**Kick-off: hand-tightened grip clamp with a baby pin**

Film and stage crews need to hang a small lamp wherever there is something to hold on to: a scaffold tube, a rail, a door, a plank. Rental houses buy such clamps by the dozen and expect years of rough handling. We plan 8,000 a year. This is a middle-priced product: cost matters, but it comes after safety overhead.

**What it must hold on to**
- Round tube from 25 to 51 mm, and flat work from thin sheet up to 135 mm thick.
- Painted and varnished surfaces should not be marked.

**What it must carry**
- One lamp of up to 9 kg on a standard 5/8 inch baby pin, 15.875 mm +0/−0.15 after any finish. The worst case is the clamp standing out level from a tube.
- Lamp sockets are open-ended, up to 40 mm long, with a thumb screw up to 10 mm across at mid-length. If that screw slackens a little, the lamp must not slide off.

**Handling**
- No tools. With 40 N from the thumb and 40 N from the fingers, the grip on the work should reach 900 N. Expect a strong user to apply 60 N and 60 N; nothing may break.
- It must stay tight when the hand lets go.
- It is used above people, so no piece may come off in normal use, at any opening.

**Size and surroundings**
- No longer than 300 mm, to fit the crates in use, and no heavier than 0.75 kg.
- Used indoors and outdoors, in rain and dust, and thrown into crates with other steel gear.

Processes and suppliers are open. Please come back with a layout, the load cases and a plain list of whatever falls short.

---

**What the loads come to**

Two loads matter: the grip and the lamp. I take 1.7 kN as the design grip, which is what 60 N on each side gives on a freshly oiled screw, with friction down to about 0.12. The lamp is 88 N. Taken at the middle of the pin's neck, about 79 mm from the middle of a 51 mm tube, it puts up to 88 × 0.079 = 7 Nm on the tube and on whatever joins the jaws to the pin. A lamp whose weight hangs further out gives more.

**One bar as frame, screw and pin**

A C-frame with a pressing screw is the obvious layout. At 135 mm opening its screw must also draw back 135 mm. That uses 270 of the 300 mm before the frame's arms and the handle are counted.

Instead, one straight bar does everything. One end is the baby pin, and a fixed jaw sits next to it. A second jaw slides along the bar, and a nut pushes it from behind, with a pinned stop at the far end. Bright bar of 15.875 mm suits both the pin and a 5/8-8 Acme thread. A separate pin would add a joint that has to carry the lamp's moment.

The fixed jaw's place keeps the lamp close to the tube. With that jaw at the far end, the pin's neck would be about 230 mm away, and the lamp's 88 × 0.23 = 20 Nm would turn the clamp on 25 mm tube, which holds about 17 Nm even with an oiled thread.

Lengthwise, the stop and the rod's end take 11 mm, the nut 19, the washer 3.2, the sliding jaw 22, the opening 153.7, the fixed jaw 22, the thread's run-out 5.6 and the pin 49.5. That makes 286 mm. The length limit allows more than the 135 mm asked for, so the clamp also passes 6 inch (152 mm) timber.

**How far the work sits from the rod**

Every millimetre of offset bends the rod, so the jaws stay close in. The V's centre is 41.5 mm from the rod's axis. A 51 mm tube then clears the thread by 41.5 − 25.5 − 7.9 = 8.1 mm.

The V's flanks slope 23° and its mouth is 33 mm wide, with a flat land on each side for boards. Flanks of 45° would centre tube more firmly, but the V would be 16.5 mm deep instead of 7, and both jaws would grow by the difference. With the shallow V, the lands meet only on tube under about 12.7 mm.

**A rod that survives a strong hand**

The grip bends the rod with 1,700 × 0.0415 = 71 Nm. In the worst attitude the lamp adds its 7 Nm. At the 12.15 mm thread root (section modulus 176 mm³) this gives about 440 MPa, or about 455 with the pull. On the jaw tips alone it is (1,500 × 0.0675 + 7) / 0.176 = 615 MPa, or about 630. Mild steel would stay bent. I choose 42CrMo4, quenched and tempered to about 30 HRC, which yields at roughly 750 MPa.

The thread is cut with the rod's end on a tailstock centre, because the bar is slender. Its crests are the drawn surface of the bar, so only the pin, the thread's run-out and the ends are turned to size. Black chrome and oil protect it.

**Keeping the sliding jaw from cocking**

The nut pushes on the rod's axis and the work pushes back 41.5 mm away, so the jaw tilts and rubs. The nut's thrust exceeds the grip by a factor of 1 + 2 × friction × 41.5 / guide length. With the jaw's own 18.5 mm bore and a friction of 0.15, that factor is 1.67.

A phosphor bronze sleeve 30.5 mm long, with 28.5 mm of straight bore, brings it down to 1.44. It also keeps the jaw's aluminium off the thread. Its nose stands out toward the fixed jaw and enters a recess there when the clamp shuts, so the extra length costs no opening.

I leave out a key. A keyway would cut into the rod where it is most stressed. The jaw therefore swivels, and the user lines it up before tightening.

**Two jaws from one forging**

Steel jaws of this form, about 40 cm³ each, would add some 0.4 kg to the pair and break the mass limit. Aluminium fits. At 1.7 kN I estimate 244 MPa at the corner between the fixed jaw's recess and its pin hole, and up to 264 MPa in the sliding boss at the tightest press fit. 6061-T6 yields at 240, so both jaws are of the dearer 7075-T73, which yields at about 385. The jaws are solid and thick at the gusset, where a die casting would tend to be porous, so they are forged. One die set makes 16,000 blanks a year; only the holes differ. Forging asks for draft and rounded edges. Powder coat protects them.

The fixed jaw screws on to the rod over 12.3 mm with locking compound. A 4 mm spring pin through both keeps it from unscrewing.

Each jaw carries a 1.5 mm chloroprene pad, die-cut from sheet and glued on, for friction and to spare paint.

**The nut and what the thumb gets out of it**

The wing nut is die cast in A380, then bored and threaded. It spans 108 mm, so thumb and fingers can press on the tips, about 51 mm out, where 40 N each gives 4.1 Nm. With oil, thread and washer use about 7.1 × 0.23 + 9.7 × 0.15 = 3.1 Nmm per newton of thrust. The thrust is then about 1,320 N, and the grip 1,320 / 1.44 = 917 N. A span of 96 mm would be pressed 45 mm out and give only 917 × 45 / 51 = 809 N.

The thread's lead angle is about 4°, well below the friction angle of nearly 7° even when freshly oiled, so the nut holds itself. A 2 mm pitch would need 77 turns for the full stroke; this one needs 48.5.

**Nothing to drop**

Away from the jaws, the nut meets the stop, a ring 10 mm long on the rod's end. It is turned from 25 mm aluminium bar, powder coated, and held by a second 4 mm spring pin. A strong hand can jam the nut against it with about 2.4 kN; the pin shears at 11 kN. Toward the baby pin, the pinned fixed jaw holds everything on.

The lamp's thumb screw enters an 11.5 mm neck, 13 mm long and knurled. The head beyond it stands 2.1 mm proud all round and keeps a slack socket on. A 4 mm hole in the head takes a safety clip if the socket is short enough to leave it clear.

**Bought parts and assembly**

The 25.4 × 16.3 × 3.2 mm nylon washer and the two 4 × 24 mm slotted spring pins are stock items.

1. Press the sleeve into the sliding jaw and glue on both pads.
2. Run the fixed jaw up the rod from the free end. Wet the degreased thread next to the baby pin with locking compound, and screw the jaw on until its back is 5.6 mm from the pin's shank.
3. Drill through boss and rod together, and drive in the first spring pin.
4. Slide on the sliding jaw and the washer, and screw on the nut.
5. Slide on the stop until the rod stands out 1 mm. Drill through both, and drive in the second spring pin.
6. Run the full stroke.

**Check against the brief**

- **Tube 25 to 51 mm:** met. The lands stand 13 mm apart on 25 mm tube and 42 mm on 51 mm tube, which clears the thread by 8.1 mm.
- **Flat work to 135 mm:** met, 0 to 153.7 mm.
- **No marks on paint:** to be tested.
- **Baby pin:** met as drawn. It is turned to 15.75 mm, which leaves room for plating but only 0.025 mm below, so it still needs a tolerance.
- **Sockets and thumb screw:** met. The pin is 49.5 mm long and the neck takes a 10 mm screw.
- **900 N at 40 N a side:** not shown with an oiled thread, missed with a dry one. Pressed on the wing tips, it gives 917 N oiled and, by estimate, 620 N dry. In the middle of the hollows, 32 mm out, it gives only about 570 N oiled. A firm 60 N gives about 1.38 kN. That leaves next to nothing over for a rougher thread, so the grip must be measured. Does the buyer need 900 N dry as well, which takes wings pressed 74 mm out and heavier jaws? The model has neither.
- **9 kg, strength:** to be tested. The rod holds by calculation, but the lamp's moment also adds to the grip's load on the fixed jaw.
- **9 kg, slip:** to be tested. The pin's neck is about 65 mm from the middle of a 25 mm tube, so the lamp puts on 88 × 0.065 = 6 Nm. With a rubber friction of 0.7 and 40 N a side, the pads hold about 17 Nm there with an oiled thread and 17 × 620 / 917 = 11.5 Nm with a dry one. A lamp whose weight hangs 11.5 / 0.088 − 65 = 66 mm beyond the neck uses that up, and wet pads may too, so both must be tested. How far out does the weight of the buyer's lamps hang? Beyond 66 mm the clamp needs grippier pads, or longer wings and heavier jaws. The price of this layout is that the lamp sits close to the work.
- **Nothing breaks at 60 N a side:** to be tested. In the jaws, whose alloy yields at about 385, I estimate up to 264 MPa with the work in the V, and 350 in the fixed one with it on the tips; the sliding one is still to be worked out there. Both must be tested after the powder coat's bake, which can soften it. The test takes 60 N a side on the wings, on the jaw tips too; in the V that gives 1.7 kN.
- **Stays tight:** not shown. The lead angle holds the nut, but pads and washer creep, so the grip left must be measured; vibration to be tested.
- **No piece comes off:** met for the mechanism; the pads rely on their glue, which must be tested wet; the model has no lip to hold them.
- **Length and mass:** met as drawn, 286 of 300 mm and 0.68 of 0.75 kg.
- **Rain and dust:** to be tested. Washed-off oil costs grip.
- **Years of rough handling:** open. Drops into crates and repeated tightening need a test.
- **Cost:** not costed.

Three weak spots stay open. Near 1.5 kN a single thread crest can mark the sleeve's bore, which needs a harder bronze. On the jaw tips alone, 67.5 mm from the rod, the jaw rubs more, but a strong hand still grips with 1.7 × 1.35 / 1.57 = 1.5 kN, and 244 × 1.5 / 1.7 × 67.5 / 41.5 = 350 MPa comes close to yield even in 7075, so the recess's corner needs more metal. And rubber friction can hold the unkeyed jaw a few degrees askew; the grip lost by that is still to be found.

design.py (build123d, millimetres) builds the pieces and their assembly, and ends with product, the parts list, where each made piece names the folder of its shop programs. Its other words: bodies: what moves as one, the first standing still; joins: how the copies of a body hold; joints: a tree, each at 0 in the pose drawn; after: joints that move first; holds_by: the pair that keeps a setting, or hand, or load; stops: copies that meet at the end of a range; order: each copy with the way it comes from, and how far; show: about six seconds of the product at work; stands: false if it is held, hung or bolted down; mounted: what a wall, door or bench holds; carries: the load of its use; yearly: how many are made in a year; spec: the ratings, loads, sizes and flows of such a product; lead: screwed in along its way; tolerances: datums, sizes and fits that matter, by piece.

FILE: design.py
"""End-jaw grip clamp, 6 inch, with a 5/8 inch baby pin."""
from math import radians, tan

from build123d import *


DRAFT = 1.5  # outside of the die-cast nut, and the bosses of the precision-forged jaws
CORE_DRAFT, FLOOR_R = 3, 0.8  # in the nut's pockets

# Thread: 5/8-8 Acme 2G, right hand; cut, as no machine here rolls this form
# 40 N on each wing grips with about 917 N while it is oiled, as sold, and about 620 N when it is dry
ROD_D = 15.875  # the bright bar as drawn
PITCH, FLANK = 3.175, 14.5
ROOT_D, ROOT_W = 12.15, 1.1  # the rod's groove; those of nut and fixed jaw end as wide
CREST_R, CREST_RISE = 0.6, 0.03  # its rounded crests; the rounds aim just above the crest and leave a land
BORE_D, NUT_MAJOR_D = 12.8, 16.4
JAW_MAJOR_D = 16.2  # a close fit in the fixed jaw, which locking compound fills
TURNS, SHOW_TURNS = 48.5, 25  # of the nut: from shut to its stop, and to about half open
STROKE = TURNS * PITCH

# Jaws: z runs from the gripping plane to the back, x from the rod to the tip
JAW_L, JAW_W = 70, 52  # along and across the V
V_X = 41.5  # rod to the middle of the V
V_W, V_ANGLE = 33, 23  # mouth, and each flank to the lands
PAD_T, PAD_INSET, PAD_BEND_R = 1.5, 0.5, 2  # the rubber's rough grain is drawn smooth
RIM_Z, RIDGE_Z, BACK_Z = 3.5, 17.3, 22  # the boss runs from the rim to the back
RIDGE_R, EDGE_R, BLEND_R, END_DRAFT = 2, 0.8, 0.6, 3
BOSS_R = 13.5
GUSSET_X, RIM_ROUND_X = 12.5, 9.5  # where the gusset leaves the boss, and where the round on the boss's rim ends
HEEL_X, TIP_X = V_X - JAW_W / 2, V_X + JAW_W / 2
V_DEPTH = V_W / 2 * tan(radians(V_ANGLE))
BOSS_H = BACK_Z - RIM_Z

# Guide sleeve: bronze, pressed lightly into the sliding jaw up to its nose, which stands out toward the fixed jaw
SLEEVE_BORE, SLEEVE_SEAT_D, SLEEVE_NOSE_D = 16, 18, 20.64  # the nose is 13/16 inch tube
SLEEVE_SEAT_L, SLEEVE_NOSE_L = BOSS_H - 0.5, 12.5  # it ends short of the washer
SLEEVE_LEAD, SEAT_MOUTH_D = 0.3, 18.6
RAMP_L, RAMP_H = 1, 0.1  # at both ends of its bore, to ride over the crests
SLEEVE_L = SLEEVE_SEAT_L + SLEEVE_NOSE_L
SLEEVE_D, SLEEVE_BAND = SLEEVE_SEAT_D + 0.03, [-0.007, 0.011]  # r7 in the jaw's H7 seat
RECESS_D, RECESS_L, RECESS_LEAD = 21.1, 6.2, 0.3  # in the fixed jaw, for the nose

# Thrust washer, 5/8 x 1 x 1/8 inch
WASHER_D, WASHER_BORE, WASHER_T = 25.4, 16.3, 3.2

# Wing nut: z runs from its thrust face to its front
NUT_T, NUT_SPAN, HUB_R, NUT_EDGE_R = 19, 108, 13, 1.2
COLLAR_D, COLLAR_H = 22, 2  # bears on the washer
NUT_PARTING = COLLAR_H + 1.5
TIP_W, TIP_T, TIP_R = 18.5, 5, 1.8
WING_BACK, BACK_ANGLE = 5, 10.1  # a wing's straight side: off the middle at the tip, and its slope
HOLLOW_R, HOLLOW_ANGLE = 38, 51.4  # thumb hollow, and where it leaves the hub
GRIP_COUNT, GRIP_FROM, GRIP_ARC, GRIP_R, GRIP_DEPTH = 17, 15, 42, 0.5, 0.3  # grooves in the hollow
WING_WALL, WING_POCKET_X, WING_POCKET_R, WING_POCKET_Z = 2.6, 47.5, 1.6, 14  # cored from the jaw side
MOUTH_D = 16.8  # countersinks

# Cross pins, ISO 8752: one keeps the fixed jaw from unscrewing, the other holds the stop
# Their holes are drilled through jaw or stop and rod together, but are made in each piece
SPRING_PIN_D, SPRING_PIN_L = 4, 24
SPRING_PIN_WALL, SPRING_PIN_CHAMFER, SPRING_PIN_SLOT = 0.8, 0.75, 0.48
PIN_Z = RIM_Z + BOSS_H / 2

# Stop: a ring on the rod's free end that keeps the nut on; z runs from the nut's side
STOP_D, STOP_BORE, STOP_L = 25, 16, 10

# Rod: z runs from the free end to the pin's head
ROD_L = 286  # the free end keeps a centre hole, which is drawn flat
END_OUT, END_D = 1, 12  # its chamfer stands out behind the stop
BABY_PIN_D = 15.75  # standard 5/8 inch baby pin, 15.875 +0/-0.15 when plated
HEAD_L, NECK_L, SHANK_L, NECK_D = 12.5, 13, 24, 11.5  # baby pin; its knurled neck is drawn plain
HEAD_CHAMFER, CHAMFER = 1.2, 0.7
SAFETY_D = 4  # for a safety clip
WAIST_D, WAIST_IN, WAIST_OUT = 14.8, 6, 2  # the crests sink toward the shank, and the groove runs out there
THREAD_TURNS, RUN_OUT = 74, 0.6  # turns
JAW_GAP = 5.65  # from the fixed jaw's back to the shank, for the run-out
HEAD_Z = ROD_L - HEAD_L
NECK_Z = HEAD_Z - NECK_L
SHANK_Z = NECK_Z - SHANK_L
WAIST_Z = SHANK_Z - WAIST_OUT
GRIP_Z = SHANK_Z - JAW_GAP - BACK_Z  # the gripping plane
THREAD_END = GRIP_Z + PIN_Z + 3.75 * PITCH  # the groove's middle, on +x; the cross pins go in on a flank
THREAD_START = THREAD_END - THREAD_TURNS * PITCH
END_PIN_Z = THREAD_START + 2.25 * PITCH  # the stop's cross pin

# As it stands: the nut is screwed home and squeezes the pads
SQUEEZE = 0.3
NUT_Z = BACK_Z + WASHER_T - SQUEEZE
ROD_ANGLE, NUT_ANGLE = -90, 24
# Where the inside grooves start, each on its own +x, to lie on the rod's crests
NUT_THREAD_START = (GRIP_Z - THREAD_START + PITCH * (180 + NUT_ANGLE + ROD_ANGLE) / 360 - NUT_Z) % PITCH - 2 * PITCH
JAW_THREAD_START = (THREAD_START - GRIP_Z + PITCH * (180 - ROD_ANGLE) / 360) % PITCH + PITCH
STOP_Z = NUT_Z + NUT_T + STROKE  # where the nut's front ends up
STOP_PIN_Z = GRIP_Z - END_PIN_Z - STOP_Z  # in the stop

TILT, ROLL, LIFT = 6.2, -1.2, 35


def groove_turn(z, bottom_d, crest_d, crest_r=0, turns=1, cone=0):
    """A turn of an Acme groove, outside or inside, that starts on +x at height z; on a cone it runs out."""
    out = 1 if crest_d > bottom_d else -1
    bottom, crest = bottom_d / 2, crest_d / 2 + out * CREST_RISE
    mouth = ROOT_W / 2 + abs(crest - bottom) * tan(radians(FLANK))
    side = [(bottom, ROOT_W / 2), (crest, mouth), (crest, 0.48 * PITCH), (crest + out / 4, 0.48 * PITCH)]
    with BuildPart() as turn:
        with BuildLine():
            path = Helix(PITCH, turns * PITCH, bottom, center=(0, 0, z), cone_angle=cone)
        with BuildSketch(Plane.XZ) as section:
            Polygon(*[(r, z + w) for r, w in side], *[(r, z - w) for r, w in reversed(side)], align=None)
            if crest_r:
                fillet(section.vertices().group_by(Axis.X)[1].sort_by(Axis.Y)[1:3], crest_r)
        sweep(path=path, is_frenet=True)
    return turn.part


def make_rod():
    r, pin, neck = ROD_D / 2, BABY_PIN_D / 2, NECK_D / 2
    turn = groove_turn(THREAD_START, ROOT_D, ROD_D, CREST_R)
    run_out = groove_turn(THREAD_END, ROOT_D, ROD_D, CREST_R, RUN_OUT, 45)
    with BuildPart() as rod:
        with BuildSketch(Plane.XZ):
            Polygon((0, 0), (END_D / 2, 0), (r, END_OUT), (r, WAIST_Z - WAIST_IN), (WAIST_D / 2, WAIST_Z), (pin, SHANK_Z),
                    (pin, NECK_Z - CHAMFER), (pin - CHAMFER, NECK_Z), (neck, NECK_Z), (neck, HEAD_Z),
                    (pin - CHAMFER, HEAD_Z), (pin, HEAD_Z + CHAMFER), (pin, ROD_L - HEAD_CHAMFER),
                    (pin - HEAD_CHAMFER, ROD_L), (0, ROD_L), align=None)
        revolve(axis=Axis.Z)
        for z, d in ((END_PIN_Z, SPRING_PIN_D), (GRIP_Z + PIN_Z, SPRING_PIN_D), (HEAD_Z + HEAD_L / 2, SAFETY_D)):
            with Locations((0, 0, z)):
                Cylinder(d / 2, 2 * ROD_D, rotation=(0, 90, 0), mode=Mode.SUBTRACT)
        add(run_out, mode=Mode.SUBTRACT, clean=False)
        for first in (0, 1):  # even turns, then odd ones
            with Locations([(0, 0, k * PITCH) for k in range(first, THREAD_TURNS, 2)]):
                add(turn, mode=Mode.SUBTRACT, clean=False)
    return rod.part


def jaw_body():
    """The outer form that both jaws share: trough, gusset and boss."""
    with BuildPart() as trough:
        with BuildSketch(Plane.XZ) as roof:
            Polygon((HEEL_X, PAD_T), (TIP_X, PAD_T), (TIP_X, RIM_Z), (V_X, RIDGE_Z), (HEEL_X, RIM_Z), align=None)
            fillet(roof.vertices().group_by(Axis.X)[-1].sort_by(Axis.Y)[-1], 1.5 * EDGE_R)
            fillet(roof.vertices().sort_by(Axis.Y)[-1], RIDGE_R)
        extrude(amount=JAW_L / 2, both=True)
        draft(trough.faces().filter_by(Axis.Y), Plane.XY.offset(PAD_T), END_DRAFT)
        fillet([e for e in trough.edges() if abs(e.center().Y) > JAW_L / 3
                and e.center().Z > PAD_T + 0.1 and e.center().X > HEEL_X + 1], EDGE_R)
    with BuildPart() as gusset:
        with BuildSketch(Plane.XZ):
            Polygon((GUSSET_X - 1, RIM_Z), (HEEL_X, PAD_T), (V_X, RIM_Z), (V_X, RIDGE_Z - 0.5), (GUSSET_X, BACK_Z - 0.3), align=None)
        extrude(amount=BOSS_R - 1, both=True)
        for face in gusset.faces().filter_by(Axis.Y):
            loft([face, Vertex(HEEL_X + EDGE_R, face.normal_at().Y * (JAW_L / 2 - 1), RIM_Z)])
        fillet([e for e in gusset.edges() if e.bounding_box().max.Z > RIDGE_Z], EDGE_R)
    with BuildPart() as boss:
        with BuildSketch(Plane.XY.offset(RIM_Z)) as plan:
            Circle(BOSS_R)
            Rectangle(HEEL_X - 0.5, 2 * BOSS_R, align=(Align.MIN, Align.CENTER))
            fillet(plan.vertices().group_by(Axis.X)[-1], RIDGE_R)
        extrude(amount=BOSS_H)
        draft(boss.faces().filter_by(Axis.Z, reverse=True), Plane.XY.offset(RIM_Z), DRAFT)
        fillet(boss.edges().group_by(Axis.Z)[-1], EDGE_R)
        root = boss.part.split(Plane.YZ.offset(RIM_ROUND_X))
        fillet(boss.edges().group_by(Axis.Z)[0], EDGE_R)
        add(root)
    with BuildPart() as body:
        add([trough.part, gusset.part, boss.part])
        on_roof = body.edges().filter_by_position(Axis.X, HEEL_X + 5, V_X - 5)
        fillet(on_roof.sort_by(SortBy.LENGTH)[-2:], BLEND_R)  # gusset to trough
        on_boss = body.edges().filter_by_position(Axis.X, GUSSET_X - 1, GUSSET_X).filter_by_position(Axis.Z, BACK_Z / 3, 2 * BACK_Z / 3)
        fillet(on_boss, RIDGE_R)  # gusset to boss
    return body.part


def jaw_forging():
    """Either jaw before its bore. It is solid, and backs its pad all over."""
    with BuildPart() as jaw:
        add(jaw_body())
        with BuildSketch(Plane.XZ) as vee:
            Polygon((HEEL_X, 0), (TIP_X, 0), (TIP_X, PAD_T), (V_X + V_W / 2, PAD_T), (V_X, PAD_T + V_DEPTH),
                    (V_X - V_W / 2, PAD_T), (HEEL_X, PAD_T), align=None)
            fillet(vee.vertices().group_by(Axis.Y)[1].sort_by(Axis.X)[1:3], PAD_BEND_R)
            fillet(vee.vertices().sort_by(Axis.Y)[-1], PAD_BEND_R + PAD_T)
        extrude(amount=JAW_L, both=True, mode=Mode.SUBTRACT)
    return jaw.part


def make_sliding_jaw():
    with BuildPart() as jaw:
        add(jaw_forging())
        with Locations(-Plane.XY.offset(RIM_Z)):
            CounterSinkHole(SLEEVE_SEAT_D / 2, SEAT_MOUTH_D / 2, counter_sink_angle=90)
    return jaw.part


def make_fixed_jaw():
    turn = groove_turn(JAW_THREAD_START, JAW_MAJOR_D, BORE_D)
    with BuildPart() as jaw:
        add(jaw_forging())
        with Locations(-Plane.XY.offset(RIM_Z)):
            CounterBoreHole(BORE_D / 2, RECESS_D / 2, RECESS_L)
        chamfer(jaw.edges(Select.LAST).filter_by(GeomType.CIRCLE).sort_by(Axis.Z)[0], RECESS_LEAD)
        with Locations((0, 0, PIN_Z)):
            Cylinder(SPRING_PIN_D / 2, 3 * BOSS_R, rotation=(90, 0, 0), mode=Mode.SUBTRACT)
        for k in range(int(BACK_Z / PITCH)):
            add(Pos(0, 0, k * PITCH) * turn, mode=Mode.SUBTRACT, clean=False)
    return jaw.part


def make_pad():
    half, slope = JAW_W / 2 - PAD_INSET, radians(V_ANGLE)
    mouth = V_W / 2 - PAD_T * tan(slope / 2)
    with BuildPart() as pad:
        with BuildSketch(Plane.XZ) as section:
            Polygon((-half, 0), (-mouth, 0), (0, mouth * tan(slope)), (mouth, 0), (half, 0), (half, PAD_T),
                    (V_W / 2, PAD_T), (0, PAD_T + V_DEPTH), (-V_W / 2, PAD_T), (-half, PAD_T), align=None)
            face, back, valley, ridge = section.vertices().filter_by_position(Axis.X, 1 - half, half - 1).group_by(Axis.Y)
            fillet(back + valley, PAD_BEND_R)
            fillet(face + ridge, PAD_BEND_R + PAD_T)
        extrude(amount=JAW_L / 2 - PAD_INSET, both=True)
    return pad.part


def make_sleeve():
    bore, nose, seat = SLEEVE_BORE / 2, SLEEVE_NOSE_D / 2, SLEEVE_D / 2
    with BuildPart() as sleeve:
        with BuildSketch(Plane.XZ):
            Polygon((bore, RAMP_L), (bore + RAMP_H, 0), (nose - SLEEVE_LEAD, 0), (nose, SLEEVE_LEAD), (nose, SLEEVE_NOSE_L),
                    (seat, SLEEVE_NOSE_L), (seat, SLEEVE_L - RAMP_L), (seat - SLEEVE_LEAD, SLEEVE_L),
                    (bore + RAMP_H, SLEEVE_L), (bore, SLEEVE_L - RAMP_L), align=None)
        revolve(axis=Axis.Z)
    return sleeve.part


def nut_casting():
    """The wing nut before its bore and thread."""
    tip = NUT_SPAN / 2
    hollow = Vector(HUB_R + HOLLOW_R, 0).rotate(Axis.Z, HOLLOW_ANGLE)
    root = Vector(0, -HUB_R).rotate(Axis.Z, BACK_ANGLE)
    with BuildSketch() as wing:
        Polygon((0, 0), root, (tip - TIP_T, -WING_BACK), (tip - TIP_T, TIP_W / 2), hollow.normalized() * HUB_R, align=None)
        with Locations(hollow):
            Circle(HOLLOW_R, mode=Mode.SUBTRACT)
        with Locations((tip - TIP_T / 2, 0)):
            Rectangle(TIP_T, TIP_W)
        fillet(wing.vertices().filter_by_position(Axis.X, tip - TIP_T - 1, tip + 1), TIP_R)
    with BuildPart() as cutouts:  # of one wing
        with BuildSketch(Plane.XY.offset(COLLAR_H)) as plan:
            Polygon((0, 0), root + (0, WING_WALL), (WING_POCKET_X, WING_WALL - WING_BACK), (WING_POCKET_X, HUB_R),
                    hollow.normalized() * HUB_R, align=None)
            Circle(COLLAR_D / 2 + 0.3, mode=Mode.SUBTRACT)
            with Locations(hollow):
                Circle(HOLLOW_R + WING_WALL, mode=Mode.SUBTRACT)
            fillet(plan.vertices(), WING_POCKET_R)
        extrude(amount=WING_POCKET_Z - COLLAR_H)
        draft(cutouts.faces().filter_by(Axis.Z, reverse=True), Plane.XY.offset(COLLAR_H), CORE_DRAFT)
        fillet(cutouts.edges().group_by(Axis.Z)[-1], FLOOR_R)
        with Locations(hollow + (0, 0, NUT_PARTING + 0.5)):
            with PolarLocations(HOLLOW_R - GRIP_R + GRIP_DEPTH, GRIP_COUNT, 180 + HOLLOW_ANGLE + GRIP_FROM, GRIP_ARC, endpoint=True):
                Cylinder(GRIP_R, NUT_T, rotation=(0, DRAFT, 0), align=(Align.CENTER, Align.CENTER, Align.MIN))
    with BuildPart() as nut:
        with BuildSketch(Plane.XY.offset(NUT_PARTING)) as outline:
            Circle(HUB_R)
            with PolarLocations(0, 2):
                add(wing.sketch)
        extrude(amount=NUT_T - NUT_PARTING, taper=DRAFT)
        extrude(outline.sketch, amount=COLLAR_H - NUT_PARTING)
        levels = nut.edges().group_by(Axis.Z)
        fillet(levels[0] + levels[-1], NUT_EDGE_R)
        with BuildSketch():
            Circle(COLLAR_D / 2)
        extrude(amount=COLLAR_H)
        with PolarLocations(0, 2):
            add(cutouts.part, mode=Mode.SUBTRACT)
    return nut.part


def make_wing_nut():
    casting = nut_casting()
    turn = groove_turn(NUT_THREAD_START, NUT_MAJOR_D, BORE_D)
    with BuildPart() as nut:
        add(casting)
        with Locations(Plane.XY.offset(NUT_T), -Plane.XY):
            CounterSinkHole(BORE_D / 2, MOUTH_D / 2, NUT_T / 2, counter_sink_angle=90)
        for k in range(int(NUT_T / PITCH) + 4):
            add(Pos(0, 0, k * PITCH) * turn, mode=Mode.SUBTRACT, clean=False)
    return nut.part


def make_stop():
    with BuildPart() as stop:
        Cylinder(STOP_D / 2, STOP_L, align=(Align.CENTER, Align.CENTER, Align.MIN))
        chamfer(stop.edges().filter_by(GeomType.CIRCLE), CHAMFER)
        Cylinder(STOP_BORE / 2, 3 * STOP_L, mode=Mode.SUBTRACT)
        with Locations((0, 0, STOP_PIN_Z)):
            Cylinder(SPRING_PIN_D / 2, 2 * STOP_D, rotation=(90, 0, 0), mode=Mode.SUBTRACT)
    return stop.part


def make_washer():
    with BuildPart() as washer:
        with BuildSketch():
            Circle(WASHER_D / 2)
            Circle(WASHER_BORE / 2, mode=Mode.SUBTRACT)
        extrude(amount=WASHER_T)
    return washer.part


def make_spring_pin_pin():
    with BuildPart() as pin:
        with Locations((0, 0, -SPRING_PIN_L / 2)):
            Cylinder(SPRING_PIN_D / 2, SPRING_PIN_L)
            chamfer(pin.edges().filter_by(GeomType.CIRCLE), SPRING_PIN_CHAMFER, 0.5 * SPRING_PIN_WALL)
            Cylinder(SPRING_PIN_D / 2 - SPRING_PIN_WALL, SPRING_PIN_L, mode=Mode.SUBTRACT)
        with Locations((0, -SPRING_PIN_D / 2, -SPRING_PIN_L / 2)):
            Box(SPRING_PIN_SLOT, SPRING_PIN_D, SPRING_PIN_L, mode=Mode.SUBTRACT)
    return pin.part


# The clamp's own frame: origin on the rod in the gripping plane, z away from the baby pin
pose = Pos(0, 0, LIFT) * Rot(0, ROLL, 0) * Rot(90 + TILT, 0, 0)
fixed, sliding = pose * Rot(180, 0, 0), pose * Pos(0, 0, -SQUEEZE)

if __name__ == "__main__":
    pad, cross_pin = make_pad(), make_spring_pin_pin()
    assembly = Compound(children=[
        fixed * Pos(0, 0, -GRIP_Z) * Rot(0, 0, ROD_ANGLE) * make_rod(),  # Rod-1
        fixed * make_fixed_jaw(),  # Fixed jaw-1
        fixed * Pos(V_X, 0, 0) * pad,  # Pad-1
        pose * Pos(0, -SPRING_PIN_L / 2, -PIN_Z) * Rot(90, 0, 0) * cross_pin,  # Cross pin-1
        sliding * make_sliding_jaw(),  # Sliding jaw-1
        sliding * Pos(V_X, 0, 0) * pad,  # Pad-2
        sliding * Pos(0, 0, RIM_Z - SLEEVE_NOSE_L) * make_sleeve(),  # Sleeve-1
        sliding * Pos(0, 0, BACK_Z) * make_washer(),  # Washer-1
        pose * Pos(0, 0, NUT_Z) * Rot(0, 0, NUT_ANGLE) * make_wing_nut(),  # Wing nut-1
        pose * Pos(0, 0, STOP_Z) * make_stop(),  # Stop-1
        pose * Pos(0, -SPRING_PIN_L / 2, STOP_Z + STOP_PIN_Z) * Rot(90, 0, 0) * cross_pin,  # Cross pin-2
    ])

frame = Plane(pose)
centre, to_pin, to_end, up = frame.origin, -frame.z_dir, frame.z_dir, frame.y_dir

product = {
    "name": "End-jaw grip clamp with baby pin",
    "yearly": 8000,
    "pieces": {
        "Rod": {"folder": "rod", "material": "alloy steel 42CrMo4",  # as sold, quenched and tempered to about 30 HRC
                "finish": "blackened steel"},  # black chrome
        "Fixed jaw": {"folder": "fixed_jaw", "material": "aluminium 7075-T73", "finish": "black paint"},
        "Sliding jaw": {"folder": "sliding_jaw", "material": "aluminium 7075-T73", "finish": "black paint"},
        "Stop": {"folder": "stop", "material": "aluminium 6061-T6", "finish": "black paint"},
        "Wing nut": {"folder": "wing_nut", "material": "aluminium A380", "finish": "black paint"},
        "Sleeve": {"folder": "sleeve", "material": "phosphor bronze", "finish": "black oxide"},
        "Pad": {"folder": "pad", "material": "rubber CR", "finish": "black rubber"},
        "Washer": {"bought": "nylon flat washer 5/8 inch, 16.3 x 25.4 x 3.2", "material": "PA6", "finish": "white plastic", "grams": 1.1},
        "Cross pin": {"bought": "slotted spring pin ISO 8752 4 x 24, heavy duty, 11.24 kN", "material": "spring steel",
                      "finish": "oiled spring steel", "grams": 1.4},
    },
    "bodies": {"rod": ["Rod-1", "Fixed jaw-1", "Pad-1", "Cross pin-1", "Stop-1", "Cross pin-2"],
               "jaw": ["Sliding jaw-1", "Sleeve-1", "Pad-2", "Washer-1"],  # the washer is loose between jaw and nut
               "nut": ["Wing nut-1"]},
    "joins": [["Cross pin-1", "Fixed jaw-1", "press"], ["Cross pin-1", "Rod-1", "press"],
              ["Cross pin-2", "Stop-1", "press"], ["Cross pin-2", "Rod-1", "press"],
              ["Fixed jaw-1", "Rod-1", "glue"],  # locking compound in the degreased thread
              ["Sleeve-1", "Sliding jaw-1", "press"],
              ["Pad-1", "Fixed jaw-1", "glue"], ["Pad-2", "Sliding jaw-1", "glue"]],

    "tolerances": {"Sleeve": {"features": [{"at": [SLEEVE_D / 2, 0, SLEEVE_NOSE_L + SLEEVE_SEAT_L / 2], "size": SLEEVE_BAND}]}},
    "joints": [
        {"name": "nut", "type": "screw", "on": "rod", "moves": "nut", "at": centre, "axis": to_end,
         "pitch": PITCH, "range": [0, 360 * TURNS]},
        # The jaw has no key and swivels all round. A hand draws it back, as far as the nut stands,
        # and the nut pushes it shut; "after" gives the widest case only
        {"name": "jaw", "type": "turn-slide", "on": "rod", "moves": "jaw", "at": centre, "axis": to_end,
         "range": [0, STROKE], "after": {"nut": 360 * TURNS}, "holds_by": ["Wing nut-1", "Washer-1"]},
    ],
    "stops": [{"joint": "jaw.slide", "at": 0, "between": ["Pad-2", "Pad-1"]},
              {"joint": "jaw.slide", "at": STROKE, "between": ["Washer-1", "Wing nut-1"]},
              {"joint": "nut", "at": 0, "between": ["Wing nut-1", "Washer-1"]},
              {"joint": "nut", "at": 360 * TURNS, "between": ["Wing nut-1", "Stop-1"]}],
    "order": [
        {"put": ["Rod-1"]},
        {"group": "fixed jaw", "steps": [{"put": ["Fixed jaw-1"]}, {"put": ["Pad-1"], "from": to_end, "travel": 15}]},
        {"put": ["@fixed jaw"], "from": to_end, "travel": GRIP_Z + BACK_Z + 5, "lead": PITCH, "at": centre},
        {"put": ["Cross pin-1"], "from": up, "travel": 50},
        {"group": "sliding jaw", "steps": [{"put": ["Sliding jaw-1"]},
                                           {"put": ["Sleeve-1"], "from": to_pin, "travel": 25},
                                           {"put": ["Pad-2"], "from": to_pin, "travel": 15}]},
        {"put": ["@sliding jaw"], "from": to_end, "travel": GRIP_Z + BACK_Z},
        {"put": ["Washer-1"], "from": to_end, "travel": GRIP_Z},
        {"put": ["Wing nut-1"], "from": to_end, "travel": GRIP_Z, "lead": PITCH, "at": centre},
        {"put": ["Stop-1"], "from": to_end, "travel": 30},
        {"put": ["Cross pin-2"], "from": up, "travel": 50},
    ],
    "stands": False,
    "mounted": ["Fixed jaw-1"],  # a pipe or beam holds both jaws through their pads
    "carries": [{"on": ["Rod-1"], "newtons": 88}],  # lamps that hang far beyond the neck, and wet pads, are still to be tested
    "spec": {"grams": 680,
             "loads": [{"on": "Pad-2", "newtons": 1700, "way": to_end},  # the grip of a firm hand
                       {"joint": "nut", "newton_metres": 6.1},  # 60 N on each wing
                       {"on": "Rod-1", "newtons": 88, "way": [0, 0, -1], "at": centre + to_pin * (NECK_Z - GRIP_Z)}]},  # a 9 kg lamp
    "show": [{"move": {"nut": 360 * SHOW_TURNS}, "seconds": 2.4},
             {"move": {"jaw.slide": SHOW_TURNS * PITCH}, "seconds": 1},
             {"move": {"nut": 0, "jaw.slide": 0}, "seconds": 3}],
}
